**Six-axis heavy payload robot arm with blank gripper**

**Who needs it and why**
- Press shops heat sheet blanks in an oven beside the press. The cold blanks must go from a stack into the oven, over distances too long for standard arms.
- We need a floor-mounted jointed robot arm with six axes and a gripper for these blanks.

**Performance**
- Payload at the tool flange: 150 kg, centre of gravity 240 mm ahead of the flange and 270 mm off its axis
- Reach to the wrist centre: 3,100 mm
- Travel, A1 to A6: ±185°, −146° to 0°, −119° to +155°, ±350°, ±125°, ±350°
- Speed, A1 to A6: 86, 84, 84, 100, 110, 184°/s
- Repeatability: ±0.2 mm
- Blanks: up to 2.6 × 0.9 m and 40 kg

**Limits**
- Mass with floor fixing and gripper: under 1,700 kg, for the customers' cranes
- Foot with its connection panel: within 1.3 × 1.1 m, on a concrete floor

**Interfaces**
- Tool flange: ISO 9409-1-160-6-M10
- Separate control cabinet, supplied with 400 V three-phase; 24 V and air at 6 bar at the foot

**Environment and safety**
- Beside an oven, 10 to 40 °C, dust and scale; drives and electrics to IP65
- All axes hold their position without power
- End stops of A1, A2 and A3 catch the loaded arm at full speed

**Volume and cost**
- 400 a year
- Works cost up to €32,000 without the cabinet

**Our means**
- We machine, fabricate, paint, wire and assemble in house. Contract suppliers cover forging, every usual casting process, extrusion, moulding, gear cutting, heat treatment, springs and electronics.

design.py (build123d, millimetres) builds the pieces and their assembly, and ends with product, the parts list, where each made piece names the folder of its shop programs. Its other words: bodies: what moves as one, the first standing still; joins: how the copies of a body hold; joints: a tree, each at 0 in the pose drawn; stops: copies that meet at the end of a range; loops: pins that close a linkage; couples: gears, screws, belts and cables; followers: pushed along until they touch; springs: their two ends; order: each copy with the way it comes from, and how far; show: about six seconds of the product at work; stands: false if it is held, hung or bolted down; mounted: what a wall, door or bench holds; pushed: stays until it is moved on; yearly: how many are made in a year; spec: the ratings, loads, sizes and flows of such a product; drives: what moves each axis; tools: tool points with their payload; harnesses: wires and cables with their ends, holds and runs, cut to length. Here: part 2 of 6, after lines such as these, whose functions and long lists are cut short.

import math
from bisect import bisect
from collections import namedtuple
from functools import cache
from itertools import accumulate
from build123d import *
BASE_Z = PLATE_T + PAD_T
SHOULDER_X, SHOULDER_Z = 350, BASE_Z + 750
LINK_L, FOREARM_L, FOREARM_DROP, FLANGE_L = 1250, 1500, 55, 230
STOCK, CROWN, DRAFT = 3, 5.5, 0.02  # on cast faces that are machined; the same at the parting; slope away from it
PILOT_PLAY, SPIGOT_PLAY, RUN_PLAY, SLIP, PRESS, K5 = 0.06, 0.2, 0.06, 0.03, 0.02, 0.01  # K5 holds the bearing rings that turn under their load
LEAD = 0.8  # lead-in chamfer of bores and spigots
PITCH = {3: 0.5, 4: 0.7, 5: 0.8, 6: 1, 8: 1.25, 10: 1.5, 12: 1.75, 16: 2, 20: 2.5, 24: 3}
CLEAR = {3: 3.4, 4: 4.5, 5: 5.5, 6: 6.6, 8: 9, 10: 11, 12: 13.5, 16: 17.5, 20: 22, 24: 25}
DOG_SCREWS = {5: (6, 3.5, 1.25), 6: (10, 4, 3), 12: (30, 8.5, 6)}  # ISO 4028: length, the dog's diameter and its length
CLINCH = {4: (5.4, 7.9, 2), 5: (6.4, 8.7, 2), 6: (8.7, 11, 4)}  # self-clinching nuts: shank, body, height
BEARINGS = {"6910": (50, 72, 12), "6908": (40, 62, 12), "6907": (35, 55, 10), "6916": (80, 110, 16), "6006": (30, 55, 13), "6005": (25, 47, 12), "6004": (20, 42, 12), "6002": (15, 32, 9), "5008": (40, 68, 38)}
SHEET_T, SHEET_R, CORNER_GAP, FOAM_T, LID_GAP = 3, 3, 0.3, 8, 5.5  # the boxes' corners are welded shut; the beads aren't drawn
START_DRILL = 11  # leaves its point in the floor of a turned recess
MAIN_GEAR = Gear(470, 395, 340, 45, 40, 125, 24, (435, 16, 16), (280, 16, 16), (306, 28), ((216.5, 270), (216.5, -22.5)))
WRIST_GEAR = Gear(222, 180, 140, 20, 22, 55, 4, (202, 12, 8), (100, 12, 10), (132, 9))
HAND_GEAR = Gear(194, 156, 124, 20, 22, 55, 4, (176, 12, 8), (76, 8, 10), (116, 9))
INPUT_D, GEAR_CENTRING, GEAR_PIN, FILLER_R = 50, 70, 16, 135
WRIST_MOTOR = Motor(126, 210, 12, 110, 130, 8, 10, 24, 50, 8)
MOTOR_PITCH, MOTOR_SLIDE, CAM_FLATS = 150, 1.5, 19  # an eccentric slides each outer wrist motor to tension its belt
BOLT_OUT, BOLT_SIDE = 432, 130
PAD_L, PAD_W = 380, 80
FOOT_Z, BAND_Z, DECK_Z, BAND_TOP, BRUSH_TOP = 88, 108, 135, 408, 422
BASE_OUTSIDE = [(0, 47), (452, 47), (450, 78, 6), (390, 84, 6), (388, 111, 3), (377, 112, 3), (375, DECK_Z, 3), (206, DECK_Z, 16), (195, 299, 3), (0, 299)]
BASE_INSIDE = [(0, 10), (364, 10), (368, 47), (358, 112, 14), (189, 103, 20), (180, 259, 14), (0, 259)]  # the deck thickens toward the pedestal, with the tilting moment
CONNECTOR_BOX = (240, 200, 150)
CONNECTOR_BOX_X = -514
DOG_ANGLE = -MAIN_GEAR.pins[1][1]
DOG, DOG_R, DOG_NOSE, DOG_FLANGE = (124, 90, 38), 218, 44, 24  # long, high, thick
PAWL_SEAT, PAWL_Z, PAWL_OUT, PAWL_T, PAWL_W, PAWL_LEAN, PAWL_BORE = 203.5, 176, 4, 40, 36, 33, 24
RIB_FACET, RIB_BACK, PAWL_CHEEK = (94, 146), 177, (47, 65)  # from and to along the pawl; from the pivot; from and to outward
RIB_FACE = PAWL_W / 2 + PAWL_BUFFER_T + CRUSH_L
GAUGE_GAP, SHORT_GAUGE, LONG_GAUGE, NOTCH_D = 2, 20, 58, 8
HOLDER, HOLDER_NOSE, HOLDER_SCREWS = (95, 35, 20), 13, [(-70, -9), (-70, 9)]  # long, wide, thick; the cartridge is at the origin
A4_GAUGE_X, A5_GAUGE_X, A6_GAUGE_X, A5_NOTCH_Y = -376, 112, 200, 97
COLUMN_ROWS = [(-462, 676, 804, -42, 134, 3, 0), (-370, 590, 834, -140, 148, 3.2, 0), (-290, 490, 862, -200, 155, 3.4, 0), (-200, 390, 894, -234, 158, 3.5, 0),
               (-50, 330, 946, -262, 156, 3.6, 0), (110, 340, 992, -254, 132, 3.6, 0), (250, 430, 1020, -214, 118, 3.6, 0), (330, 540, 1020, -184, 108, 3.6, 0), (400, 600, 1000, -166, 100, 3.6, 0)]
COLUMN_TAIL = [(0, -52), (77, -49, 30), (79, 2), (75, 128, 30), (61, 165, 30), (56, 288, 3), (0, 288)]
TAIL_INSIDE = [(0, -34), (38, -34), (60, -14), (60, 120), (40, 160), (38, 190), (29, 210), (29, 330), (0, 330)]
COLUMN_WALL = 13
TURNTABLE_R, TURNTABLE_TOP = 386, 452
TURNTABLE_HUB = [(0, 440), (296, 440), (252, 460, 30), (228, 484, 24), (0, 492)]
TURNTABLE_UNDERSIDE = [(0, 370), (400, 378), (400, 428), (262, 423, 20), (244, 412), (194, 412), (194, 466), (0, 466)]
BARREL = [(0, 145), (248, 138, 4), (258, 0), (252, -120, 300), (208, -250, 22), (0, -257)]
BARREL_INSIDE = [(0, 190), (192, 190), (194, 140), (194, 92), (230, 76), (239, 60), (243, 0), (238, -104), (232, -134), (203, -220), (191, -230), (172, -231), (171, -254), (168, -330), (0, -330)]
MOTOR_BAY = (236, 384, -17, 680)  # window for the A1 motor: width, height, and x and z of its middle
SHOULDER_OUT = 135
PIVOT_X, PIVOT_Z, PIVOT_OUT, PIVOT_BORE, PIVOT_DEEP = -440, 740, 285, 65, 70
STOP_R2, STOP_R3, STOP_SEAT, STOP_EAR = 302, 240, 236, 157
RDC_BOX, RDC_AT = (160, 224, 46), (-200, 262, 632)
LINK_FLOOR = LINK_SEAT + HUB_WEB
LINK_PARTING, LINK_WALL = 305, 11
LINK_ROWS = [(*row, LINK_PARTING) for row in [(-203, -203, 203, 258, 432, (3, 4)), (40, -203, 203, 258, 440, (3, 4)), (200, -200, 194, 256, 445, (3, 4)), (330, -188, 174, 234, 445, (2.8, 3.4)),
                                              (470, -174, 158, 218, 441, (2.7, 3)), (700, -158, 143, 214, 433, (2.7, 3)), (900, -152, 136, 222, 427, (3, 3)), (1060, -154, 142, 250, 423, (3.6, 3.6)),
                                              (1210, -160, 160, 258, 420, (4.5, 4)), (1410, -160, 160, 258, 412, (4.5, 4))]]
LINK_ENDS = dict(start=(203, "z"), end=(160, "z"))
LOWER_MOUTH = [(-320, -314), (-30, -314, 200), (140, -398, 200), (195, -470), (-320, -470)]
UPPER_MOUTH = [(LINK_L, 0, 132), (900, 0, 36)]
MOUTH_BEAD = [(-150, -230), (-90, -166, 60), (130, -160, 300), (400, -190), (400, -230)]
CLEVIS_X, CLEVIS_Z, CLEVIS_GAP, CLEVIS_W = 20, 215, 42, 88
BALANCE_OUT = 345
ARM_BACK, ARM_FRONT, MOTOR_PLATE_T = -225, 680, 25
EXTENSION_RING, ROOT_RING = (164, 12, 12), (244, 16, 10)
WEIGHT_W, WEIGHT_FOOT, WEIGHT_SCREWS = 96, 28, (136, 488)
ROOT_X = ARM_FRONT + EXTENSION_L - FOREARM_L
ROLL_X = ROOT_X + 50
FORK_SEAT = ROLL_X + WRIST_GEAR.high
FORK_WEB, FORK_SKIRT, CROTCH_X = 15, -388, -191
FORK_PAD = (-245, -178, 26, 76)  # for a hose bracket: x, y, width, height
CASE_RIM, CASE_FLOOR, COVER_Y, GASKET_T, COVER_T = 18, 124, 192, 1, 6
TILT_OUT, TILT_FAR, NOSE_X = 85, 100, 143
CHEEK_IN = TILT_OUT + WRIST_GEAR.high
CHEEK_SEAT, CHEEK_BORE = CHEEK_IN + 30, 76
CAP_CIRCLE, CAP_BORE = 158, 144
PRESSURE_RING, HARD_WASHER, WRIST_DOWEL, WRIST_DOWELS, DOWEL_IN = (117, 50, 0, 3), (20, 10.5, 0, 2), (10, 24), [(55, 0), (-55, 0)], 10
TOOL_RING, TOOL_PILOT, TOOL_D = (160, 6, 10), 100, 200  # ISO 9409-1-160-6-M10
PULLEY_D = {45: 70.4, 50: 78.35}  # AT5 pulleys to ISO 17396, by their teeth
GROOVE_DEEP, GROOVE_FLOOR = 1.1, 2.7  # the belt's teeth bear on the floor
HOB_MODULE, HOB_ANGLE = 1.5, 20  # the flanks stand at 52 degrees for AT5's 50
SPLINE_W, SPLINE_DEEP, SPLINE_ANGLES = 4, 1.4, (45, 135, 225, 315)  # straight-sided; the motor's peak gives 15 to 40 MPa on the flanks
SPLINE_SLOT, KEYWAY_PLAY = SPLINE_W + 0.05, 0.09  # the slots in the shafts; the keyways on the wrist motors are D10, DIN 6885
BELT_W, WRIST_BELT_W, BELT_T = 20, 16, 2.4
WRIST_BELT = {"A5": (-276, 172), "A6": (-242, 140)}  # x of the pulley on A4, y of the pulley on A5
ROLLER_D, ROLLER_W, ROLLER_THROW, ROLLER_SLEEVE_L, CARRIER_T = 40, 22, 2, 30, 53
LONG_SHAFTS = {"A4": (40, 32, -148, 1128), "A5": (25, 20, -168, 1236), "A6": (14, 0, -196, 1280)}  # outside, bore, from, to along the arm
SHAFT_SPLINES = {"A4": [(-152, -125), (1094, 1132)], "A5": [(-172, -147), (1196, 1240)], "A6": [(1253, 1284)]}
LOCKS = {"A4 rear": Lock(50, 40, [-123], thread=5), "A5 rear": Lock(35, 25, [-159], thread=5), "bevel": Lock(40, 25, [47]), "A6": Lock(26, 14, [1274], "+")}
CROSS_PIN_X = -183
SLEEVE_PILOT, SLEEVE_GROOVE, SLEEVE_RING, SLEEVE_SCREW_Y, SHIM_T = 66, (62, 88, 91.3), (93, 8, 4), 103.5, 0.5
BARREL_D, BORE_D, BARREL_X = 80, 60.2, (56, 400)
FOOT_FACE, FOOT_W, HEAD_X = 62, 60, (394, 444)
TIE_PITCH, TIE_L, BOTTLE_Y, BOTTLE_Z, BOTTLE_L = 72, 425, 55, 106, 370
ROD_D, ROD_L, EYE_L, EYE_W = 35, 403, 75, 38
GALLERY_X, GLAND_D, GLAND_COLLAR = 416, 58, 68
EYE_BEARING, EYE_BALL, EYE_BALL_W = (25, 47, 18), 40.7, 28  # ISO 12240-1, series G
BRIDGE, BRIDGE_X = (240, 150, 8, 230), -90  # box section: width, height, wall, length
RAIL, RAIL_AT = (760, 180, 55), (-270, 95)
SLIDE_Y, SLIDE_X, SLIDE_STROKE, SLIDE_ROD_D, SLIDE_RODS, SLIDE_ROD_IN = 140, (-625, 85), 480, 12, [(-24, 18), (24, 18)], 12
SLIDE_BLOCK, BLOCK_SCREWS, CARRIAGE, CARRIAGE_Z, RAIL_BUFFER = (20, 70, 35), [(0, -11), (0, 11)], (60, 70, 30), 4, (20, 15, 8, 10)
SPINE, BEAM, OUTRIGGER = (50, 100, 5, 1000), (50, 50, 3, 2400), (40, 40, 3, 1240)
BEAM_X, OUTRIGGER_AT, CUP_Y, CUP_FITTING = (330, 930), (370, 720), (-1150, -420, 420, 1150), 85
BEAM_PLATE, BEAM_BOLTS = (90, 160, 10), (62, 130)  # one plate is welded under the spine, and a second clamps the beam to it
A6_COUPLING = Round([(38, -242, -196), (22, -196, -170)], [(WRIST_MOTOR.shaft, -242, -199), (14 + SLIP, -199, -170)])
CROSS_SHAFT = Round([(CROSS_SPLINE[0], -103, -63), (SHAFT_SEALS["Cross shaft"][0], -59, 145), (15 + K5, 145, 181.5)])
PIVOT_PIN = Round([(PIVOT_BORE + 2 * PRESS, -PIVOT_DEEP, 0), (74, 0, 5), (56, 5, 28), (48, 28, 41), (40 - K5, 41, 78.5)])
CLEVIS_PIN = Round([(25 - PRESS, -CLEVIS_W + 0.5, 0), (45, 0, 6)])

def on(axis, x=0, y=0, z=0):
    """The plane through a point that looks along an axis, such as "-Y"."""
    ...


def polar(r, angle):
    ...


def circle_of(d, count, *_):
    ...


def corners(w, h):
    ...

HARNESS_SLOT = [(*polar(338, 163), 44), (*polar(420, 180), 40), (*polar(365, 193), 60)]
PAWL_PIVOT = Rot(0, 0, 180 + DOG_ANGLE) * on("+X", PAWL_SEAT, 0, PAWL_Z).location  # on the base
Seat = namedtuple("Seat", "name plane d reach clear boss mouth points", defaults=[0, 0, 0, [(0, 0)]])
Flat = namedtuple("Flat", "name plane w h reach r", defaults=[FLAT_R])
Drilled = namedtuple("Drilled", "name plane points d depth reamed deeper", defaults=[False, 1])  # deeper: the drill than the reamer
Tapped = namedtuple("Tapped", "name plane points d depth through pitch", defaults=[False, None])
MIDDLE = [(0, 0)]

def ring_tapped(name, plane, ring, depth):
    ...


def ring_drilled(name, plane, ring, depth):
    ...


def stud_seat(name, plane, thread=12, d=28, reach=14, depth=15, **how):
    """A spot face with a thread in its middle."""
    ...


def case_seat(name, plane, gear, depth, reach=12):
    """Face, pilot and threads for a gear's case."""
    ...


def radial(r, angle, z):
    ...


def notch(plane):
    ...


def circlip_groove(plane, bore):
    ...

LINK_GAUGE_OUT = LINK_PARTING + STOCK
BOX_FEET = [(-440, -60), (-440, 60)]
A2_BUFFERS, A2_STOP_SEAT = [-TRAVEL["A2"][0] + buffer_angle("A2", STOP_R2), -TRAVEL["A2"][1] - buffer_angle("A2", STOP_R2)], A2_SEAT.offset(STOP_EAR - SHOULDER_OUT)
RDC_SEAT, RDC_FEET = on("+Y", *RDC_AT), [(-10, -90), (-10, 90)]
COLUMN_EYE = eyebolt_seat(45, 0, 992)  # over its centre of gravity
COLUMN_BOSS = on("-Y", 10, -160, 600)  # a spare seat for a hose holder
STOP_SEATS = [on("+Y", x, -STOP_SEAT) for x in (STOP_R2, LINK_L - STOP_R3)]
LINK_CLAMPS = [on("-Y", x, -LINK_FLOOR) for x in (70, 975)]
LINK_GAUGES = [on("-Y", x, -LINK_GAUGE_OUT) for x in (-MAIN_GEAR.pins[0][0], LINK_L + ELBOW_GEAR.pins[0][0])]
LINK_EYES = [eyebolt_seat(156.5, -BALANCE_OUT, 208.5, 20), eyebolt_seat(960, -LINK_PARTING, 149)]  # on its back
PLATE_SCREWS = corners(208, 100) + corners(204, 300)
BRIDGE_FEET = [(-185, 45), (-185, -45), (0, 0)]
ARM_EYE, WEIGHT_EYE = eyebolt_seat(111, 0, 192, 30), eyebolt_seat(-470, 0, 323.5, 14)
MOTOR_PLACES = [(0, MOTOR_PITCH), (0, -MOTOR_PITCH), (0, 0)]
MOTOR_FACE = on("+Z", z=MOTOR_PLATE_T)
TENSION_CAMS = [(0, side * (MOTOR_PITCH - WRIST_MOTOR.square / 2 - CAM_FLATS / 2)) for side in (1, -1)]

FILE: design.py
MOTOR_PLATE_CUTS = [*[Seat("motor pilot", on("+Z", z=-1), WRIST_MOTOR.pilot + 2 * slide, MOTOR_PLATE_T + 1, mouth=MOTOR_PLATE_T + 1, points=places) for slide, places in ((MOTOR_SLIDE, MOTOR_PLACES[:2]), (0, MIDDLE))],
                    Tapped("motor screws", MOTOR_FACE, [(x, y + v) for _, v in MOTOR_PLACES for x, y in circle_of(WRIST_MOTOR.circle, 4)], 8, MOTOR_PLATE_T, True),
                    Tapped("tension cams", MOTOR_FACE, TENSION_CAMS, 8, 14),
                    Drilled("plate screws", MOTOR_FACE, PLATE_SCREWS, CLEAR[8], MOTOR_PLATE_T), Drilled("weight screws", MOTOR_FACE, corners(*WEIGHT_SCREWS), CLEAR[12], MOTOR_PLATE_T)]
WEIGHT_X = ARM_BACK - MOTOR_PLATE_T
WEIGHT_CUTS = [*[Flat("foot", on("+X", WEIGHT_X, 0, side * WEIGHT_SCREWS[1] / 2), 210, 70, 9) for side in (1, -1)],
               Drilled("screws", on("+X", WEIGHT_X), corners(*WEIGHT_SCREWS), CLEAR[12], WEIGHT_FOOT + 6)]
WEIGHT_EYEBOLT = Tapped("eyebolt", WEIGHT_EYE, MIDDLE, 16, 28)
WEIGHT_SEATS = Seat("screw seats", on("-X", WEIGHT_X - WEIGHT_FOOT), 182, 10, points=corners(290, WEIGHT_SCREWS[1]))

COVER_SCREWS = [polar(73, 40), polar(73, -40), *[(x, side * 73) for x in (-25, -105, -185, -265) for side in (1, -1)], (-301, 30), (-301, -30)]
CARRIER_SCREWS = [(-180, 0), (-145, 0)]
A5_BUFFERS = [on(side + "Z", -215, 0, int(side + "94")) for side in "+-"]  # the tool flange meets them
ROLLER_AT = {axis: (x + (ROLLER_D + BELT_T) / 2, y - (ROLLER_D + BELT_T) / 2) for axis, (x, y) in WRIST_BELT.items()}
ROLLER_SCREWS = [(x + ROLLER_THROW, y) for x, y in ROLLER_AT.values()]
ROLLER_PORTS = [on(side + "Z", x, y - 2, int(side + "1") * z) for (x, y), z in zip(ROLLER_SCREWS, (85, 89)) for side in "+-"]
A4_OIL_PORT = on("+Z", ROLL_X + WRIST_GEAR.thick / 2, 0, 132)  # A4 rolls it over the filler or the drain of its gear
A4_GAUGE, A5_GAUGE = on("-Z", A4_GAUGE_X, 0, -WRIST_GEAR.flange / 2 - GAUGE_GAP - SHORT_GAUGE), on("+Y", A5_GAUGE_X, A5_NOTCH_Y + GAUGE_GAP + SHORT_GAUGE)
A6_HOLDER, FORK_PAD_FACE = on("-Y", A6_GAUGE_X, -TOOL_D / 2 - GAUGE_GAP), on("-Y", *FORK_PAD[:2])
CAP_SCREWS = [polar(CAP_CIRCLE / 2, a) for a in (55, 125, 235, 305)]
FORK_CUTS = [Seat("skirt face", on("-X", FORK_SKIRT), 280, 9, 220), Seat("A4 rim", on("-X", FORK_SEAT - 5), 190, 4), Seat("A4 recess", on("-X", FORK_SEAT), WRIST_GEAR.carrier, 6, mouth=5),
             ring_drilled("A4 screws", on("-X", FORK_SEAT), WRIST_GEAR.out, FORK_WEB + 3), Drilled("A4 dowels", on("-X", FORK_SEAT), WRIST_DOWELS, WRIST_DOWEL[0] - PRESS, FORK_WEB + 4, True),
             Seat("cap face", on("+X", CROTCH_X), 176, 4, 130), Seat("cap pilot", on("+X", CROTCH_X - 12), CAP_BORE, 13, 130, mouth=12),
             Seat("screw face", on("+X", FORK_SEAT + FORK_WEB), 118, 4), Seat("bearing seat", on("+X", FORK_SEAT + 5), 55 - PRESS, 11, mouth=10), Seat("shaft way", on("+X", FORK_SEAT - 1), 49, 7),
             Tapped("cap screws", on("+X", CROTCH_X), CAP_SCREWS, 5, 10),
             Flat("cover face", on("+Y", -114, COVER_Y), 404, 176, 10), Tapped("cover screws", on("+Y", y=COVER_Y), COVER_SCREWS, 6, 12),
             Flat("roller seat", on("+Y", -170, CASE_FLOOR), 96, CARRIER_T + 12, 4), Tapped("roller carrier", on("+Y", y=CASE_FLOOR), CARRIER_SCREWS, 8, 13),
             Seat("tilt bearing seat", on("+Y", y=107), 110, 21, 90, mouth=20), Seat("sleeve way", on("+Y", y=103), 103, 6, 90),
             Seat("cheek recess", on("-Y", y=-CHEEK_SEAT), 126, 18), Seat("centring bore", on("-Y", y=-CHEEK_IN + 8), CHEEK_BORE, 39, 66, mouth=38),
             ring_drilled("A5 screws", on("-Y", y=-CHEEK_SEAT), WRIST_GEAR.out, 36), Drilled("A5 dowels", on("-Y", y=-CHEEK_SEAT), WRIST_DOWELS, WRIST_DOWEL[0] - PRESS, 34, True),
             *[cut for seat in A5_BUFFERS for cut in stud_seat("buffer", seat, 8, 34, 18, 12)],
             *[cut for seat in ROLLER_PORTS for cut in stud_seat("roller port", seat, 16, 26, 18, 27, through=True, pitch=1.5)], *stud_seat("oil port", A4_OIL_PORT, 16, 26, 5, 17, through=True, pitch=1.5),
             *[cut for seat, d in ((A4_GAUGE, 26), (A5_GAUGE, 36)) for cut in stud_seat("gauge", seat, d=d, reach=5, depth=18, through=True)],
             Flat("bracket pad", FORK_PAD_FACE, FORK_PAD[2] + 10, FORK_PAD[3] + 10, 4), Tapped("bracket pad", FORK_PAD_FACE, [(0, 25), (0, -25)], 6, 12)]
CHEEK_FACE = Seat("cheek face", on("+Y", y=-CHEEK_IN), 132, 9)

A5_SEAT, A6_SEAT = on("-Y", y=-TILT_OUT), on("+X", NOSE_X)
TILT_PLUG = on("-Z", 0, 0, -111)
TILT_CUTS = [*case_seat("A5", A5_SEAT, WRIST_GEAR, 16, 16), *case_seat("A6", A6_SEAT, HAND_GEAR, 16, 8),
             Seat("sleeve face", on("+Y", y=TILT_FAR), 176, 6, 45), Seat("sleeve bore", on("+Y", y=54), SLEEVE_PILOT, 47, 45, mouth=46), ring_tapped("sleeve screws", on("+Y", y=TILT_FAR), SLEEVE_RING, 10),
             *stud_seat("oil plug", TILT_PLUG, 16, 28, 6, 18, through=True, pitch=1.5),
             Seat("notch face", on("+Y", A5_GAUGE_X, A5_NOTCH_Y), 26, 5), notch(on("+Y", A5_GAUGE_X, A5_NOTCH_Y)),
             Flat("holder pad", A6_HOLDER.shift_origin(A6_HOLDER.from_local_coords((HOLDER_SCREWS[0][0], 0))), 36, 56, 5), Tapped("gauge holder", A6_HOLDER, HOLDER_SCREWS, 6, 12)]
SLEEVE_CUTS = [ring_drilled("screws", on("+Z", z=SLEEVE_SCREW_Y), SLEEVE_RING, 3)]

TOOL_DOWEL = [(TOOL_RING[0] / 2, 0)]
ROOT_CUTS = [ring_drilled("arm screws", on("-Z"), ROOT_RING, 20), ring_tapped("gear screws", on("+Z", z=50), WRIST_GEAR.ring, 16)]
ROOT_NOTCH, FLANGE_NOTCH = notch(radial(WRIST_GEAR.flange / 2, -90, A4_GAUGE_X - ROOT_X)), notch(radial(TOOL_D / 2, 90, A6_GAUGE_X - FLANGE_L))
FLANGE_CUTS = [Seat("counterbores", on("+Z", z=-19), 18, 12, points=circle_of(*HAND_GEAR.out)), ring_drilled("gear screws", on("+Z", z=-19), HAND_GEAR.out, 13),
               ring_tapped("tool screws", on("+Z"), TOOL_RING, 18), Drilled("dowel", on("+Z"), TOOL_DOWEL, 10, 12, True)]
ADAPTER_CUTS = [ring_drilled("tool screws", on("+Z", z=20), TOOL_RING, 20), Drilled("dowel", on("+Z", z=20), TOOL_DOWEL, 10.1, 20, True)]
STEADY_CUTS = [ring_drilled("extension screws", on("+Z", z=15), EXTENSION_RING, 15)]
CAP_CUTS = [Drilled("screws", on("+Z", z=8), CAP_SCREWS, CLEAR[5], 8)]
PIVOT_PIN_CUTS = [Tapped("retainer", on("+Z", z=PIVOT_PIN.outside[-1][2]), MIDDLE, 12, 22)]
PAWL_CUTS = [Drilled("pivot", on("+Z", z=PAWL_T), MIDDLE, PAWL_BORE + 0.3, PAWL_T, True)]
DOG_OUTLINE = [(u, v - DOG[1] / 2, 2) for u, v in corners(DOG[0] - 4, DOG[1] - 4)]
DOG_HOLES = [(v, DOG_R - u) for u, v in (circle_of(*MAIN_GEAR.ring)[k] for k in (0, -1))]
DOG_CUTS = [*[Flat("shoulder", on("+Z", side * (DOG_NOSE + 50) / 2, -DOG_FLANGE - 38, -DOG[2] / 2 - 1), 50, 76, DOG[2] + 1, 8.2) for side in (1, -1)],
            Drilled("screws", on("+Y"), DOG_HOLES, CLEAR[16], DOG_FLANGE), Drilled("dowel", on("+Y"), [(0, DOG_R - MAIN_GEAR.pins[1][0])], GEAR_PIN - PRESS, 31, True)]
CLEVIS_PIN_CUTS = [Tapped("retainer", on("-Z", z=CLEVIS_PIN.outside[0][1]), MIDDLE, 8, 18)]
CROSS_KEY, ELBOW_KEYS = 168, (92, 301)
CROSS_SHAFT_CUTS = [Flat("keyway", on("+X", 4.5, 0, CROSS_KEY), 5, 20, 4, 2.5), Tapped("retainer", on("+Z", z=CROSS_SHAFT.outside[-1][2]), MIDDLE, 5, 12)]  # DIN 6885
ELBOW_SHAFT_CUTS = [Flat("keyway", on("+X", 11, 0, z), 10, 40, 6, 5) for z in ELBOW_KEYS]  # DIN 6885
ELBOW_COUPLING_CUTS = [Tapped("set screw", on("-X", -27.5, 0, ELBOW_KEYS[0]), MIDDLE, 6, 12, True)]


def lock_seats(name, d=None, zero=0):
    """Where a lock's screws meet the shaft, or pass another diameter."""
    lock = LOCKS[name]
    return [on(side + "X", int(side + "1") * (d or lock.shaft) / 2, 0, z - zero) for z in lock.stations for side in lock.sides]


def lock_threads(name, zero=0):
    lock = LOCKS[name]
    return [Tapped("drive screw", seat, MIDDLE, lock.thread, (lock.hub - lock.shaft) / 2 + 2, True) for seat in lock_seats(name, lock.hub, zero)]


def lock_holes(*names, zero=0):
    return [Drilled("dog", seat, MIDDLE, DOG_SCREWS[LOCKS[name].thread][1], 4.5) for name in names for seat in lock_seats(name, zero=zero)]


def spline_slots(d, start, end, zero=0):
    return [Flat("spline", radial(d / 2 - SPLINE_DEEP, a, (start + end) / 2 - zero), end - start, SPLINE_SLOT, 2, SPLINE_W / 2) for a in SPLINE_ANGLES]


def cross_pin_hole(d):
    return [Drilled("cross pin", on("+X", d / 2, 0, CROSS_PIN_X), MIDDLE, 5, d, True)]


LONG_SHAFT_CUTS = {"A4": lock_holes("A4 rear"), "A5": lock_holes("A5 rear"), "A6": cross_pin_hole(LONG_SHAFTS["A6"][0]) + lock_holes("A6")}
LONG_SHAFT_SLOTS = {axis: [slot for span in spans for slot in spline_slots(LONG_SHAFTS[axis][0], *span)] for axis, spans in SHAFT_SPLINES.items()}
A6_COUPLING_CUTS = cross_pin_hole(A6_COUPLING.outside[-1][0])
A6_FRONT_PULLEY_CUTS = lock_threads("A6", FOREARM_L)
CARRIER_TOP = 163
CARRIER_OUTLINE = [(-135, CARRIER_TOP - 5, 5), (ROLLER_SCREWS[0][0], CARRIER_TOP - 11, 11), (*ROLLER_SCREWS[1], 11), (-135, 119, 5)]
CARRIER_CUTS = [Tapped("roller screws", on("+Z", z=CARRIER_T / 2), ROLLER_SCREWS, 8, 18), Tapped("roller screws", on("-Z", z=-CARRIER_T / 2), [(x, -y) for x, y in ROLLER_SCREWS], 8, 18),
                Flat("foot", on("-Y", -158, CASE_FLOOR), 92, CARRIER_T + 29, 17), Drilled("screws", on("-Y", y=CASE_FLOOR), CARRIER_SCREWS, CLEAR[8], CARRIER_TOP - CASE_FLOOR)]

TIE_RODS = corners(TIE_PITCH, TIE_PITCH)
BOTTLES = [(BOTTLE_Y, BOTTLE_Z), (-BOTTLE_Y, BOTTLE_Z)]
GREASE_SEAT, FOOT_GROOVE, EYE_GROOVE = on("-X", -50), circlip_groove(on("-Y", y=-BEARINGS["5008"][2] / 2), BEARINGS["5008"][1]), circlip_groove(on("+Z", z=EYE_BEARING[2] / 2), EYE_BEARING[1])
FOOT_CUTS = [Seat("eye face", on("+Y", y=FOOT_W / 2), 84, 24), Seat("eye face", on("-Y", y=-FOOT_W / 2), 84, 24),
             Seat("bearing seat", on("-Y", y=BEARINGS["5008"][2] / 2), BEARINGS["5008"][1] - K5, 50, mouth=49), Seat("pin way", on("+Y", y=BEARINGS["5008"][2] / 2 - 1), 61, 13),
             *stud_seat("grease nipple", GREASE_SEAT, 8, 16, 4, 7, pitch=1), Drilled("grease way", GREASE_SEAT, MIDDLE, 4, 17),
             Flat("barrel face", on("+X", FOOT_FACE), 124, 124, 8), Seat("barrel seat", on("+X", BARREL_X[0]), BARREL_D + 0.4, 7),
             Tapped("tie rods", on("+X", FOOT_FACE), TIE_RODS, 12, 17), Drilled("breather", on("+X", BARREL_X[0]), [(0, -22)], 5, 12), Drilled("breather", on("-Z", 47, 0, -54), MIDDLE, 5, 32)]
GAUGE_PORT, FILL_PORT, BURST_PORT = on("-X", -77, BOTTLE_Z, GALLERY_X), on("+X", 77, BOTTLE_Z, GALLERY_X), on("+Y", 0, BOTTLE_Z + 25, GALLERY_X)
HEAD_CUTS = [Seat("barrel seat", on("-Z", z=BARREL_X[1]), BARREL_D + 0.4, 7), Seat("O-ring groove", on("-Z", z=BARREL_X[1] + 2.3), 73, 2.4, boss=64.6),
             Seat("oil room", on("-Z", z=HEAD_X[1] - 19), 45, 26), Seat("gland collar", on("+Z", z=HEAD_X[1] - 6), GLAND_COLLAR, 7), Seat("gland seat", on("+Z", z=HEAD_X[1] - 20), GLAND_D, 15, mouth=14),
             Drilled("tie rods", on("-Z", z=HEAD_X[0]), TIE_RODS, CLEAR[12], 50), Tapped("accumulators", on("-Z", z=HEAD_X[0]), [(x, -y) for x, y in BOTTLES], 20, 17, pitch=1.5),
             *[cut for port in (GAUGE_PORT, FILL_PORT) for cut in (*stud_seat("port", port, d=24, reach=4, depth=13.5, pitch=1.5), Drilled("cross gallery", port, MIDDLE, 8, 78))],
             Drilled("down gallery", BURST_PORT, MIDDLE, 10.5, BOTTLE_Z + 3), Tapped("burst disc", BURST_PORT, MIDDLE, 12, 13.5, pitch=1.5)]
EYE_CUTS = [Seat("bearing seat", on("+Z", z=-EYE_BEARING[2] / 2), EYE_BEARING[1] - K5, 29, mouth=28), Seat("pin way", on("+Z", z=-EYE_W / 2 - 1), 43, 12), Tapped("stud", on("-X", -EYE_L), MIDDLE, 20, 32)]
ROD_CUTS = [Tapped("piston screw", on("-Z"), MIDDLE, 20, 36), Tapped("stud", on("+Z", z=ROD_L), MIDDLE, 20, 34)]

# sheet boxes: floor on z = 0, holes in the box's own frame
RDC_PLUGS = [(k - 3) * 26 for k in range(7)]
BOARD, BOARD_T, BOARD_AT, BOARD_HOLES, STANDOFF_L = (90, 204), 1.6, -22, [*corners(78, 192), (39, 39), (39, -39)], 12
SOCKET_DEPTH = 8.9
RDC_SOCKETS = ("A1", "A2", "A3", "A4", "A5", "A6", "data")
# Molex Micro-Fit 43045-0800 for the resolvers; the data socket carries 24 V, and is a 43045-0600 so that their plugs can't be swapped.
SOCKET_PEGS = [(BOARD[0] / 2 - SOCKET_DEPTH + 4.32, y + v) for name, y in zip(RDC_SOCKETS, RDC_PLUGS) for v in ((0,) if name == "data" else (2.35, -2.35))]
DATA_NETS = ("+24V", "GND", "TX_P", "TX_N", "RX_P", "RX_N")


def resolver_nets(axis):
    """Each winding has a twisted pair of its own."""
    return *[f"{axis}_{winding}_{pole}" for winding in ("EXC", "SIN", "COS") for pole in "PN"], f"{axis}_TEMP", "GND"


GLAND_Z = 21
SOCKET_WALL = on("-X", -CONNECTOR_BOX[0] / 2, 0, 85)
POWER_SOCKETS, POWER_FLANGE, POWER_SPIGOT, POWER_SCREWS = {"A1": (-60, -25), "A2": (0, -25), "A3": (60, -25)}, 55, 36, corners(44, 44)  # M40 servo receptacles, size 1.5
SOCKET_SCREWS = [(u + x, v + y) for u, v in POWER_SOCKETS.values() for x, y in POWER_SCREWS]
ROUND_SOCKETS = {"A4": (-22, 22, 20), "A5": (22, 22, 20), "A6": (66, 22, 20), "data": (-66, 22, 20), "tool": (-30, 56, 16), "air": (30, 56, 16)}
BOX_EARTH, HARNESS_WAY, HARNESS_GLAND = on("+Y", -50, CONNECTOR_BOX[1] / 2, 40), on("+X", CONNECTOR_BOX[0] / 2, 0, 88), 63
TOOTHED_WASHERS, LUG_T = {6: (11, 6.4, 0, 0.7), 8: (15, 8.4, 0, 0.8)}, 1  # DIN 6798 A, pressed flat
LID_SKIRT, LID_SCREW_DOWN = 33, 16


def lid_screws(box):
    """Places of a lid's screws on the +Y and -Y walls of its box."""
    return [on(side + "Y", x, int(side + "1") * box[1] / 2, box[2] - LID_SCREW_DOWN) for side in "+-" for x in (-box[0] / 4, box[0] / 4)]


def lid_size(box):
    return box[0], box[1] + 2 * SHEET_T, LID_SKIRT


def lid_cuts(box):
    return [Drilled("screw", on(side + "Y", x, int(side + "1") * (box[1] / 2 + SHEET_T), LID_SCREW_DOWN + SHEET_T + LID_GAP), MIDDLE, CLEAR[5], SHEET_T) for side in "+-" for x in (-box[0] / 4, box[0] / 4)]


CONNECTOR_BOX_CUTS = [Drilled("feet", on("-Z"), [(x - CONNECTOR_BOX_X, y) for x, y in BOX_FEET], CLEAR[8], SHEET_T), Drilled("harness way", HARNESS_WAY, MIDDLE, HARNESS_GLAND + 0.3, SHEET_T),
                      Drilled("motor sockets", SOCKET_WALL, list(POWER_SOCKETS.values()), POWER_SPIGOT + 0.5, SHEET_T), Drilled("motor sockets", SOCKET_WALL, SOCKET_SCREWS, CLINCH[4][0], SHEET_T),
                      *[Drilled(name + " socket", SOCKET_WALL, [(u, v)], d + 0.3, SHEET_T) for name, (u, v, d) in ROUND_SOCKETS.items()],
                      Drilled("earth screw", BOX_EARTH, MIDDLE, CLINCH[6][0], SHEET_T), *[Drilled("lid", seat, MIDDLE, CLINCH[5][0], SHEET_T) for seat in lid_screws(CONNECTOR_BOX)]]
GLAND_WALL = on("+X", RDC_BOX[0] / 2, 0, GLAND_Z)
STANDOFFS = [(x + BOARD_AT, y) for x, y in BOARD_HOLES]
RDC_BOX_CUTS = [Drilled("feet", on("-Z"), RDC_FEET, CLEAR[8], SHEET_T), Tapped("spacers", on("+Z", z=SHEET_T), STANDOFFS, 3, SHEET_T, True),
                Drilled("glands", GLAND_WALL, [(y, 0) for y in RDC_PLUGS], 12.3, SHEET_T), *[Drilled("lid", seat, MIDDLE, CLINCH[5][0], SHEET_T) for seat in lid_screws(RDC_BOX)]]
RAIL_SCREWS = [(x, y) for x in (-160, -25) for y in (35, 95)]
VALVE_SCREWS = [(x, y) for x in (-150, -30) for y in (-100, -24)]
BLOCK_X, RAIL_BUFFER_X = [x + side * SLIDE_BLOCK[0] / 2 for x, side in zip(SLIDE_X, (-1, 1))], SLIDE_X[0] + CARRIAGE[0] + SLIDE_STROKE + RAIL_BUFFER[0] / 2
RAIL_FLOOR = on("+Z", -RAIL_AT[0], -RAIL_AT[1], SHEET_T)
RAIL_CUTS = [Drilled("screws", RAIL_FLOOR, RAIL_SCREWS + [(x, SLIDE_Y + v) for x in BLOCK_X for _, v in BLOCK_SCREWS], CLEAR[6], SHEET_T), Drilled("buffer", RAIL_FLOOR, [(RAIL_BUFFER_X, SLIDE_Y)], CLEAR[8], SHEET_T)]
SLIDE_BLOCK_CUTS = [Drilled("rods", on("+X", SLIDE_BLOCK[0] / 2), SLIDE_RODS, SLIDE_ROD_D + SLIP, SLIDE_ROD_IN + 0.2, True, 0), Tapped("screws", on("-Z"), BLOCK_SCREWS, 6, 11),
                    Tapped("guide ring", on("+Z", z=SLIDE_BLOCK[2]), MIDDLE, 12, 15)]
CARRIAGE_CUTS = [Drilled("rods", on("+X", CARRIAGE[0] / 2), SLIDE_RODS, SLIDE_ROD_D + 0.3, CARRIAGE[0], True), Tapped("hose holder", on("+Z", z=CARRIAGE_Z + CARRIAGE[2]), MIDDLE, 12, 15)]
BRIDGE_TOP = on("+Z", z=BRIDGE[1])
BRIDGE_CUTS = [Drilled("feet", on("-Z"), [(x, -y) for x, y in BRIDGE_FEET], CLEAR[10], BRIDGE[2]), Drilled("key holes", BRIDGE_TOP, BRIDGE_FEET, 20, BRIDGE[2]),
               Tapped("rail and valve box", BRIDGE_TOP, RAIL_SCREWS + VALVE_SCREWS, 6, BRIDGE[2], True)]
MANIFOLD_X, MANIFOLD_SCREWS = 200, [(-30, 0), (30, 0)]
SPINE_CLAMP = on("+Z", 85, 0, SPINE[1] / 2)  # takes the pull of the hose off the manifold's fitting
KEY_HOLE = 20  # the outriggers' bolts clamp wall to wall, and are reached through the outer walls


def both_walls(size, points, top, bottom):
    return [Drilled("top wall", on("+Z", z=size[1] / 2), points, top, size[2]), Drilled("bottom wall", on("-Z", z=-size[1] / 2), [(x, -y) for x, y in points], bottom, size[2])]


SPINE_CUTS = [Tapped("manifold", on("+Z", MANIFOLD_X, 0, SPINE[1] / 2), MANIFOLD_SCREWS, 5, SPINE[2], True), Tapped("hose clamp", SPINE_CLAMP, MIDDLE, 12, SPINE[2], True)]
BEAM_PLATE_CUTS = [Drilled("bolts", on("+Z", z=BEAM_PLATE[2]), corners(*BEAM_BOLTS), CLEAR[8], BEAM_PLATE[2])]
BEAM_CUTS = [*both_walls(BEAM, [(side * OUTRIGGER_AT[1], 0) for side in (1, -1)], CLEAR[8], KEY_HOLE),
             Drilled("cup stems", on("+Z", z=BEAM[1] / 2), [(y, 0) for y in CUP_Y], 16.5, BEAM[1])]
OUTRIGGER_CUTS = both_walls(OUTRIGGER, [(x - OUTRIGGER_AT[0], 0) for x in BEAM_X], KEY_HOLE, CLEAR[8])


# ================================================================ sculpted bodies
def outline_at(x, y0, y1, z0, z1, n, mid, slope, side):
    """The outline across X at x: y0 to y1 wide at height mid, z0 to z1 high. n: 2 an ellipse, 3 full, 6 nearly square; (above, below) if they differ. Both halves lean in from mid by slope, the draft."""
    y, half, edges = (y0 + y1) / 2, (y1 - y0) / 2, []
    for high, power in zip((z1 - mid, z0 - mid), n if isinstance(n, tuple) else (n, n)):
        if abs(high) < 1e-6:
            edges.append(Edge.make_line((x, y1, mid), (x, y0, mid)))
            continue
        lean = min(slope * abs(high), 0.6 * half)
        turns = [k * math.pi / 400 for k in range(401)]
        rise = [abs(math.sin(t)) ** (2 / power) if 0 < k < 400 else 0 for k, t in enumerate(turns)]
        fine = [Vector(x, y + (half - lean * r) * math.copysign(abs(math.cos(t)) ** (2 / power), math.cos(t)), mid + high * r) for t, r in zip(turns, rise)]
        run = [0, *accumulate((b - a).length for a, b in zip(fine, fine[1:]))]
        spots = [(bisect(run, s := run[-1] * k / 12) - 1, s) for k in range(1, 12)]
        points = [fine[0], *(fine[i] + (fine[i + 1] - fine[i]) * ((s - run[i]) / (run[i + 1] - run[i])) for i, s in spots), fine[-1]]
        ways = [Vector(0, -lean, way * high).normalized() * (run[-1] / 12) for way in (1, -1)]
        edges.append(Edge.make_spline(points, ways, parameters=list(range(13)), scale=False))
    return Wire([edges[side < 0], Edge.make_line((x, y0, mid), (x, y1, mid))] if side else edges)


def rounded(s, depth, how):
    """Rows that close the end s over depth: a "dome", a barrel about "y" or "z" (which narrows at its tip, for draft), or "flat" with an edge of that radius."""
    x, y0, y1, z0, z1, n, mid = s
    y, out = (y0 + y1) / 2, []
    for f in (0.12, 0.2, 0.3, 0.4, 0.5, 0.6, 0.7, 0.8, 0.87, 0.93, 0.97, 0.99, 1):
        fy, fz = {"dome": (f, f), "y": (1, f), "z": (f, 1 - (1 - f) ** 4 * 1.3), "flat": (1, 1)}[how]
        edge = abs(depth) * (1 - f) * (how == "flat")
        out.append((x + depth * (1 - math.sqrt(1 - f * f)), y + (y0 - y) * fy + edge, y + (y1 - y) * fy - edge, mid + (z0 - mid) * fz + edge, mid + (z1 - mid) * fz - edge, n, mid))
    return out

def even(rows, count):
    """Rows at even steps, on curves that pass through the given ones and never overshoot them: a loft through uneven sections bulges."""
    flat = [(*r[:5], *(r[5] if isinstance(r[5], tuple) else (r[5], r[5])), r[6]) for r in rows]
    steps = [math.hypot(b[0] - a[0], max(abs(v - u) for u, v in zip(a[1:5], b[1:5]))) for a, b in zip(flat, flat[1:])]
    rates = [[(v - u) / h for u, v in zip(a, b)] for a, b, h in zip(flat, flat[1:], steps)]
    slopes = [rates[0], *([2 * p * q / (p + q) if p * q > 0 else 0 for p, q in zip(a, b)] for a, b in zip(rates, rates[1:])), rates[-1]]
    out = []
    for i in range(count):
        s, k = i * sum(steps) / (count - 1), 0
        while k < len(steps) - 1 and s > steps[k]:
            s, k = s - steps[k], k + 1
        t, h = s / steps[k], steps[k]
        r = [(1 + 2 * t) * (1 - t) ** 2 * a + t * (1 - t) ** 2 * h * p + t * t * (3 - 2 * t) * b + t * t * (t - 1) * h * q for a, b, p, q in zip(flat[k], flat[k + 1], slopes[k], slopes[k + 1])]
        out.append((*r[:5], (r[5], r[6]), r[7]))
    return out


def laid(rows, wall, start, end, past):
    rows = [(*r[:5], r[5] if len(r) > 5 else 2.5, r[6] if len(r) > 6 else (r[3] + r[4]) / 2) for r in rows]
    if wall:
        slope = lambda k, i: (rows[min(k + 1, len(rows) - 1)][i] - rows[max(k - 1, 0)][i]) / (rows[min(k + 1, len(rows) - 1)][0] - rows[max(k - 1, 0)][0])
        rows = [(r[0], *(r[i] + wall * math.hypot(1, slope(k, i)) * (1 if i % 2 else -1) for i in range(1, 5)), *r[5:]) for k, r in enumerate(rows)]
    for way, how in ((1, start), (-1, end)):
        first, rest = (rows[0], rows[1:]) if way > 0 else (rows[-1], rows[-2::-1])
        first = (first[0] + way * (wall if how else -past * bool(wall)), *first[1:])
        rows = ((rounded(first, way * max(how[0] - wall, 1), how[1]) if how else [first]) + rest)[::way]
    return even(rows, 40 if start or end else 10)


def body(rows, wall=0.0, start=None, end=None, side=0, past=1.0, draft=1.5, at=Plane.XY):
    """A smooth solid along X through rows (x, y0, y1, z0, z1, n, mid); n and mid may be left off; mid = z0 (a flat bottom) is for solid bodies with square or dome ends only.
    start, end: (depth, "dome", "y", "z" or "flat") closes that end inside the first or last x, round or with an edge radius, and the next row lies further in than depth; None cuts it square and leaves it open.
    With wall: the room inside, which runs past an open end. side: 1 or -1 gives only what lies above or below mid; a room then reaches 1 past it, so that a half shell is the one less the other. at: where X, Y and Z lie."""
    rows = [(*r[:6], r[6] - side * bool(wall)) for r in laid(rows, wall, start, end, past)]
    near = [(rows[max(k - 1, 0)], rows[min(k + 1, len(rows) - 1)]) for k in range(len(rows))]
    steep = [min(math.hypot(1, max(abs(b[1] - a[1]), abs(b[2] - a[2])) / (b[0] - a[0])), 4) for a, b in near]
    return Solid.make_loft([at * outline_at(*r, math.tan(math.radians(draft)) * s, side) for r, s in zip(rows, steep)])


# ================================================================ sketches and cuts that many pieces share
def outline(points):
    """A face through corners (u, v), or (u, v, radius) where the corner is rounded."""
    spots, stops, edges = [Vector(p[0], p[1]) for p in points], [], []
    for k, here in enumerate(spots):
        r = points[k][2] if len(points[k]) > 2 else 0
        back, ahead = (spots[k - 1] - here).normalized(), (spots[(k + 1) % len(spots)] - here).normalized()
        half = math.radians(back.get_angle(ahead)) / 2
        stops.append((here + back * (r / math.tan(half)), here + (back + ahead).normalized() * (r / math.sin(half) - r), here + ahead * (r / math.tan(half))) if r else (here,))
    for k, stop in enumerate(stops):
        edges.append(Edge.make_line(stops[k - 1][-1], stop[0]))
        if len(stop) > 1:
            edges.append(Edge.make_three_point_arc(*stop))
    return Face(Wire(edges))


def tangents(circles):
    """For circles (u, v, r) in counter-clockwise order: the angles at which a band round them meets and leaves each."""
    leave = [math.degrees(math.atan2(b[1] - a[1], b[0] - a[0]) - math.acos((a[2] - b[2]) / math.dist(a[:2], b[:2]))) for a, b in zip(circles, [*circles[1:], circles[0]])]
    return [(leave[k - 1], leave[k - 1] + (leave[k] - leave[k - 1]) % 360) for k in range(len(circles))]


def hull(circles, grow=0):
    """The face that a band round the circles encloses."""
    arcs = [[Vector(u, v) + Vector(*polar(r + grow, a)) for a in (start, (start + end) / 2, end)] for (u, v, r), (start, end) in zip(circles, tangents(circles))]
    return Face(Wire([edge for k, arc in enumerate(arcs) for edge in (Edge.make_line(arcs[k - 1][2], arc[0]), Edge.make_three_point_arc(*arc))]))


def oblong(w, h, r):
    return hull([(u, v, r) for u, v in dict.fromkeys(corners(w - 2 * r, h - 2 * r))])


def spun(profile, plane=Plane.XY):
    """A profile of (radius, height) revolved about the plane's normal."""
    return Solid.revolve(Plane.XZ * outline(profile), 360, Axis.Z).transform_shape(plane.reverse_transform)


def prism(face, plane, length):
    return Solid.extrude(plane * face, plane.z_dir * length)


def drafted(circles, plane, levels):
    """A loft of one hull through levels of (height, growth)."""
    return Solid.make_loft([plane.offset(height) * hull(circles, grow).outer_wire() for height, grow in levels], ruled=True)


def boss(plane, d, deep):
    """A cast boss under a seat, with its stock."""
    return spun([(0, -deep), (d / 2 + deep / 8, -deep), (d / 2, STOCK, 2), (0, STOCK + 0.5)], plane)


def ridge(plane, pull, deep=60):
    """All that lies beyond a cast face with its stock, and with draft to both sides of the parting."""
    along = plane.z_dir.cross(Vector(pull))
    return prism(outline([(-400, CROWN - 400 * DRAFT), (0, CROWN), (400, CROWN - 400 * DRAFT), (400, deep), (-400, deep)]), Plane(plane.origin + along * 400, pull, -along), 800)


def first_drill(cut):
    """Diameter and depth to which a hole is drilled before it is tapped or reamed."""
    if isinstance(cut, Drilled):
        return (round(cut.d - 0.3, 1) if cut.d <= 13 else round(2 * cut.d - 1) / 2, cut.depth + cut.deeper) if cut.reamed else (cut.d, cut.depth)
    pitch = cut.pitch or PITCH[cut.d]
    return round(cut.d - pitch + 0.001, 1), cut.depth + (0 if cut.through else 3 * pitch)


def cutter(cut):
    """What one seat, flat or hole takes away, about the origin."""
    if isinstance(cut, Flat):
        return prism(oblong(cut.w, cut.h, cut.r), Plane.XY, cut.reach)
    r = cut.d / 2
    if isinstance(cut, Seat):
        b, top = cut.boss / 2, cut.reach + 0.01
        wall = [(r, cut.mouth - LEAD), (r + LEAD, cut.mouth), (r + LEAD, top)] if cut.mouth and not b else [(r, top)]
        island = [(b - LEAD, top), (b - LEAD, cut.mouth), (b, cut.mouth - LEAD)] if cut.mouth and b else [(b, top)]
        return spun([(b, 0), (r, 0), *wall, *island])
    if isinstance(cut, Drilled) and not cut.reamed:
        return spun([(0, 0.5), (0, -cut.depth - 0.6 * r * (cut.d <= 25)), (r, -cut.depth), (r, 0.5)])
    core, deep = first_drill(cut)
    return spun([(0, 0.5), (0, -deep - 0.3 * core), *[(core / 2, -deep)] * (deep > cut.depth), (core / 2, -cut.depth), (r, -cut.depth), (r, 0.5)])


def machine(cuts):
    """Takes seats, flats and holes out of the part that is being built."""
    for kinds in ((Seat, Flat), (Drilled, Tapped)):
        tools = [(cut, cutter(cut)) for cut in cuts if isinstance(cut, kinds)]
        if tools:
            add([cut.plane.location * Pos(u, v) * tool for cut, tool in tools for u, v in getattr(cut, "points", MIDDLE)], mode=Mode.SUBTRACT, clean=False)


def contour(steps, side, edge=0.5):
    """(radius, z) along turned steps, with their outer corners chamfered; a cone joins two steps that lie apart. side: 1 outside, -1 in a bore."""
    points = []
    for k, (d, start, end) in enumerate(steps):
        for z, way, other in ((start, 1, k - 1), (end, -1, k + 1)):
            rise, cone = (side * (d - steps[other][0]) / 2, z not in steps[other][1:]) if 0 <= other < len(steps) else (1, False)
            if rise:
                points += [(d / 2 - side * edge, z), (d / 2, z + way * edge)][::way] if rise > edge and not cone else [(d / 2, z)]
    return points


def bore_contour(piece):
    """The bore of a turned piece; a blind one starts at the low end."""
    (_, start, _), (_, _, end) = piece.outside[0], piece.outside[-1]
    if not piece.inside:
        return [(0, start), (0, end)]
    d, _, floor = piece.inside[-1]
    return contour(piece.inside, -1) if floor == end else contour(piece.inside, -1)[:-2] + [(d / 2, floor), (START_DRILL / 2, floor), (0, floor + 0.3 * START_DRILL), (0, end)]


def half_section(piece):
    return Plane.XZ * outline(contour(piece.outside, 1) + bore_contour(piece)[::-1])


def groove_angle(teeth, r):
    """Half the angle of a pulley's groove, at a radius."""
    floor, base = PULLEY_D[teeth] / 2 - GROOVE_DEEP, HOB_MODULE * teeth / 2 * math.cos(math.radians(HOB_ANGLE))
    involute = lambda r: math.tan(math.acos(base / r)) - math.acos(base / r)
    return math.degrees(GROOVE_FLOOR / 2 / floor + involute(r) - involute(floor))


def belt_grooves(teeth):
    """One lies on +X."""
    radii = [PULLEY_D[teeth] / 2 + rise for rise in (-GROOVE_DEEP, -GROOVE_DEEP / 2, 0.2)]
    left, right = ([polar(r, side * groove_angle(teeth, r)) for r in radii] for side in (1, -1))
    groove = Face(Wire([Edge.make_three_point_arc(*right), Edge.make_line(right[2], left[2]), Edge.make_three_point_arc(*left[::-1]), Edge.make_line(left[0], right[0])]))
    return [Rot(0, 0, k * 360 / teeth) * groove for k in range(teeth)]


def toothed(piece):
    """Teeth, from and to of a pulley."""
    d, start, end = max(piece.outside)
    return next(teeth for teeth, size in PULLEY_D.items() if size == d), start, end


def cut_teeth(piece):
    teeth, start, end = toothed(piece)
    extrude([Pos(0, 0, start) * groove for groove in belt_grooves(teeth)], end - start, dir=(0, 0, 1), mode=Mode.SUBTRACT)


def cut_groove(d, start, end):
    add(ring(d, 2 * d, start, end), mode=Mode.SUBTRACT)


def spline_bore(d):
    """What the broach takes out of a hub, which then centres on the shaft's outside."""
    return (Face(Wire.make_circle((d + SLIP) / 2)) - [Rot(0, 0, a) * Pos(d / 2, 0) * outline(corners(4, SPLINE_W - SLIP)) for a in SPLINE_ANGLES]).faces()[0]


def cut_spline_bore(d, start, end):
    add(prism(spline_bore(d), Plane.XY.offset(start), end - start), mode=Mode.SUBTRACT)


def hub_spline(piece):
    """Shaft, from and to of the broach that goes through a hub's narrowest bore."""
    return min(piece.inside)[0] + 2, piece.inside[0][1], piece.inside[-1][2]


def keyway_top(shaft, key):
    return shaft / 2 + (2.3 if key < 8 else 3.3)  # DIN 6885


def cut_keyway(shaft, key, start, end):
    top = keyway_top(shaft, key)
    add(prism(outline([(0, -key / 2), (top, -key / 2), (top, key / 2), (0, key / 2)]), Plane.XY.offset(start), end - start), mode=Mode.SUBTRACT)


def fold_tray(length, width, high, ends=True):
    """A sheet floor with its long edges, and its ends too, bent up."""
    t, bend = SHEET_T, SHEET_T + SHEET_R
    add(prism(outline(corners(length - 2 * bend * ends, width - 2 * bend)), Plane.XY, t))
    for turn in (0, 90, 180, 270) if ends else (90, 270):
        out, span = (length / 2, width) if turn % 180 == 0 else (width / 2, length)
        root, leaf = span - 2 * bend * ends, span - 2 * (t + CORNER_GAP) * ends
        knee = Solid.revolve(Plane.YZ.offset(out - bend) * Pos(0, t / 2) * outline(corners(root, t)), 90, Axis((out - bend, 0, bend), (0, -1, 0)))
        wall = prism(Pos(out - t / 2, 0) * outline(corners(t, leaf)), Plane.XY.offset(bend), high - bend)
        add([Rot(0, 0, turn) * knee, Rot(0, 0, turn) * wall])


def box_section(width, high, wall, *_):
    return oblong(width, high, wall + 1) - oblong(width - 2 * wall, high - 2 * wall, 1)


# ================================================================ castings: the outer form, and the cores that hollow it
def pawl_rib(side):
    """A rib on the pedestal, with a facet for a buffer."""
    low, high = (Vector(RIB_FACE, v).rotate(Axis.Z, -PAWL_LEAN) for v in RIB_FACET)
    out = PAWL_CHEEK[0] + 5
    levels = [(DECK_Z - PAWL_Z - 6, low.X - 3, RIB_BACK + 2, out + 2), (low.Y, low.X, RIB_BACK, out), (high.Y, high.X, RIB_BACK - 3, out - 3)]
    sections = [(v, [(side * a, -112), (side * b, -112), (side * b, w - 20), (side * (b - 20), w), (side * a, w)]) for v, a, b, w in levels]
    return Solid.make_loft([PAWL_PIVOT * Plane.XZ.offset(-v).location * outline(points).outer_wire() for v, points in sections], ruled=True)


def pawl_cheek():
    """The wall between the ribs, which holds the outer end of the pawl's pin."""
    r = (PAWL_CHEEK[1] - PAWL_CHEEK[0]) / 2
    ends = [(PAWL_SEAT + PAWL_CHEEK[0] + r, v, r) for v in (-135, 135)]
    return Rot(0, 0, 180 + DOG_ANGLE) * drafted(ends, Plane.XY, [(DECK_Z - 6, 1), (PAWL_Z + 32, -0.7)])


@cache
def base_form():
    with BuildPart() as form:
        add(spun(BASE_OUTSIDE))
        pad = [(BOLT_OUT - 22 + u, v, 20) for u, v in corners(80, PAD_L - 40)]
        add([Rot(0, 0, a) * drafted(pad, Plane.XY, [(BASE_Z - STOCK, 2), (FOOT_Z + STOCK, 0)]) for a in (0, 90, 180, 270)])
        add([pawl_rib(1), pawl_rib(-1), pawl_cheek()])
    with BuildPart() as room:
        add(spun(BASE_INSIDE))
        add(boss(Plane(PAWL_PIVOT * on("-Z", z=-26).location), 44, 16), mode=Mode.SUBTRACT)
    return form.part, [room.part]


def buffer_ears(plane, radius, angles, r, levels):
    return [drafted([(*polar(radius, a), r), (*polar(radius - 60, a), r + 12)], plane, levels) for a in angles]


def ear_hollow(plane, angle, outer, inner, high):
    return prism(hull([(*polar(outer, angle), 25), (*polar(inner, angle), 36)]), plane.offset(-6), high + 6)


@cache
def column_form():
    shoulder = on("-Y", SHOULDER_X, 0, SHOULDER_Z)
    tail = on("-Y", PIVOT_X, 0, PIVOT_Z)
    ears = [shoulder.shift_origin(shoulder.from_local_coords(polar(STOP_R2, a))) for a in A2_BUFFERS]
    below = lambda z: prism(outline(corners(1400, 1400)), Plane.XY.offset(z), -300)
    with BuildPart() as form:
        add(body(COLUMN_ROWS, at=Plane.XZ))
        add(below(436), mode=Mode.SUBTRACT)
        add([prism(Face(Wire.make_circle(TURNTABLE_R)), Plane.XY.offset(400), 60) - ridge(on("+Z", z=TURNTABLE_TOP - CROWN), (0, 1, 0)), spun(TURNTABLE_HUB)])
        add(spun(BARREL, shoulder))
        add(spun(COLUMN_TAIL, tail))
        add(buffer_ears(shoulder, STOP_R2, A2_BUFFERS, 42, [(-24, -12), (-12, 0), (0, 4), (SHOULDER_OUT - STOCK, 0)]))
        add([spun([(0, 120), (41, 120), (40, STOP_EAR + STOCK, 2), (0, STOP_EAR + STOCK)], ear) for ear in ears])
        add([boss(RDC_SEAT.shift_origin(RDC_SEAT.from_local_coords(p)), 28, 70) for p in RDC_FEET])
        add([boss(COLUMN_EYE.offset(-STOCK), 42, 28), boss(COLUMN_BOSS.offset(-STOCK), 34, 14)])
    with BuildPart() as room:
        add(body(COLUMN_ROWS, COLUMN_WALL, at=Plane.XZ))
        add(below(482), mode=Mode.SUBTRACT)
        add(spun([(0, -300), (260, -300), (260, 200), (0, 200)], shoulder), mode=Mode.SUBTRACT)
        add(spun([(0, 115), (34, 115, 6), (42, 140), (0, 140)], ears[0]), mode=Mode.SUBTRACT)
        add(spun(TURNTABLE_UNDERSIDE))
        add(Pos(0, FILLER_R) * ring(0, 40, 460, 500))
        add(spun(TAIL_INSIDE, tail))
        add(prism(oblong(216, 216, 20), Plane.XY.offset(460), 40))
        add(prism(Pos(50, 0) * oblong(98, 212, 6), Plane.XY.offset(490), 350))
        width, high, x, z = MOTOR_BAY
        add(drafted([(u, v, 40) for u, v in corners(width - 80, high - 80)], on("+Y", x, 0, z), [(100, 2), (330, -3)]))
        add(prism(hull(HARNESS_SLOT), Plane.XY.offset(395), 66))
    with BuildPart() as barrel:
        add(spun(BARREL_INSIDE, shoulder))
        add([ear_hollow(shoulder, A2_BUFFERS[1], STOP_R2, inner, high) for inner, high in ((274, 115), (220, 76))])
    return form.part, [room.part, barrel.part]


@cache
def link_form():
    lug = drafted([(CLEVIS_X, CLEVIS_Z, 42), (215, 158, 28)], Plane.XZ, [(296, -1), (LINK_PARTING, 0), (386, -2), (BALANCE_OUT + CLEVIS_W / 2 + STOCK, -7)])
    hubs = [spun([(0, 251), (r, 251, 3), (r + 2, LINK_FLOOR + STOCK), (0, LINK_FLOOR + STOCK)], on("-Y", x)) for x, r in ((0, 194), (LINK_L, 151))]
    with BuildPart() as form:
        add(body(LINK_ROWS, at=Plane.XZ, **LINK_ENDS))
        add(prism(outline(LOWER_MOUTH), Plane.XY.offset(-300), 600), mode=Mode.SUBTRACT)
        add(hubs)
        add(lug)
        add([boss(seat, 82, 30) for seat in STOP_SEATS])
        add(boss(LINK_EYES[1].offset(-STOCK), 36, 16))
        add([drafted([(seat.origin.X, 0, 14), (seat.origin.X + inward, 0, 24)], Plane.XZ, [(255, -1.2), (LINK_PARTING, 0), (LINK_GAUGE_OUT, -0.2)]) for seat, inward in zip(LINK_GAUGES, (34, -34))])
    with BuildPart() as room:
        add(body(LINK_ROWS, LINK_WALL, at=Plane.XZ, **LINK_ENDS))
        add(drafted(UPPER_MOUTH, Plane.XZ, [(350, 2), (470, -1)]))
        add(hubs, mode=Mode.SUBTRACT)
        add(lug, mode=Mode.SUBTRACT)
        add(prism(outline(MOUTH_BEAD), on("-Y", y=-200), 300), mode=Mode.SUBTRACT)
        add([boss(on("-Y", seat.origin.X, -292), 50, 70) for seat in STOP_SEATS], mode=Mode.SUBTRACT)
        add([prism(oblong(16, 440, 4), on("-Y", seat.origin.X, -210), 76) for seat in STOP_SEATS], mode=Mode.SUBTRACT)  # cross ribs behind the stops
        add(boss(LINK_CLAMPS[1], 30, 80), mode=Mode.SUBTRACT)
        add(spun([(0, -CLEVIS_GAP / 2), (100, -CLEVIS_GAP / 2, 6), (100, CLEVIS_GAP / 2, 6), (0, CLEVIS_GAP / 2)], on("-Y", CLEVIS_X, -BALANCE_OUT, CLEVIS_Z)))
    return form.part, [room.part]
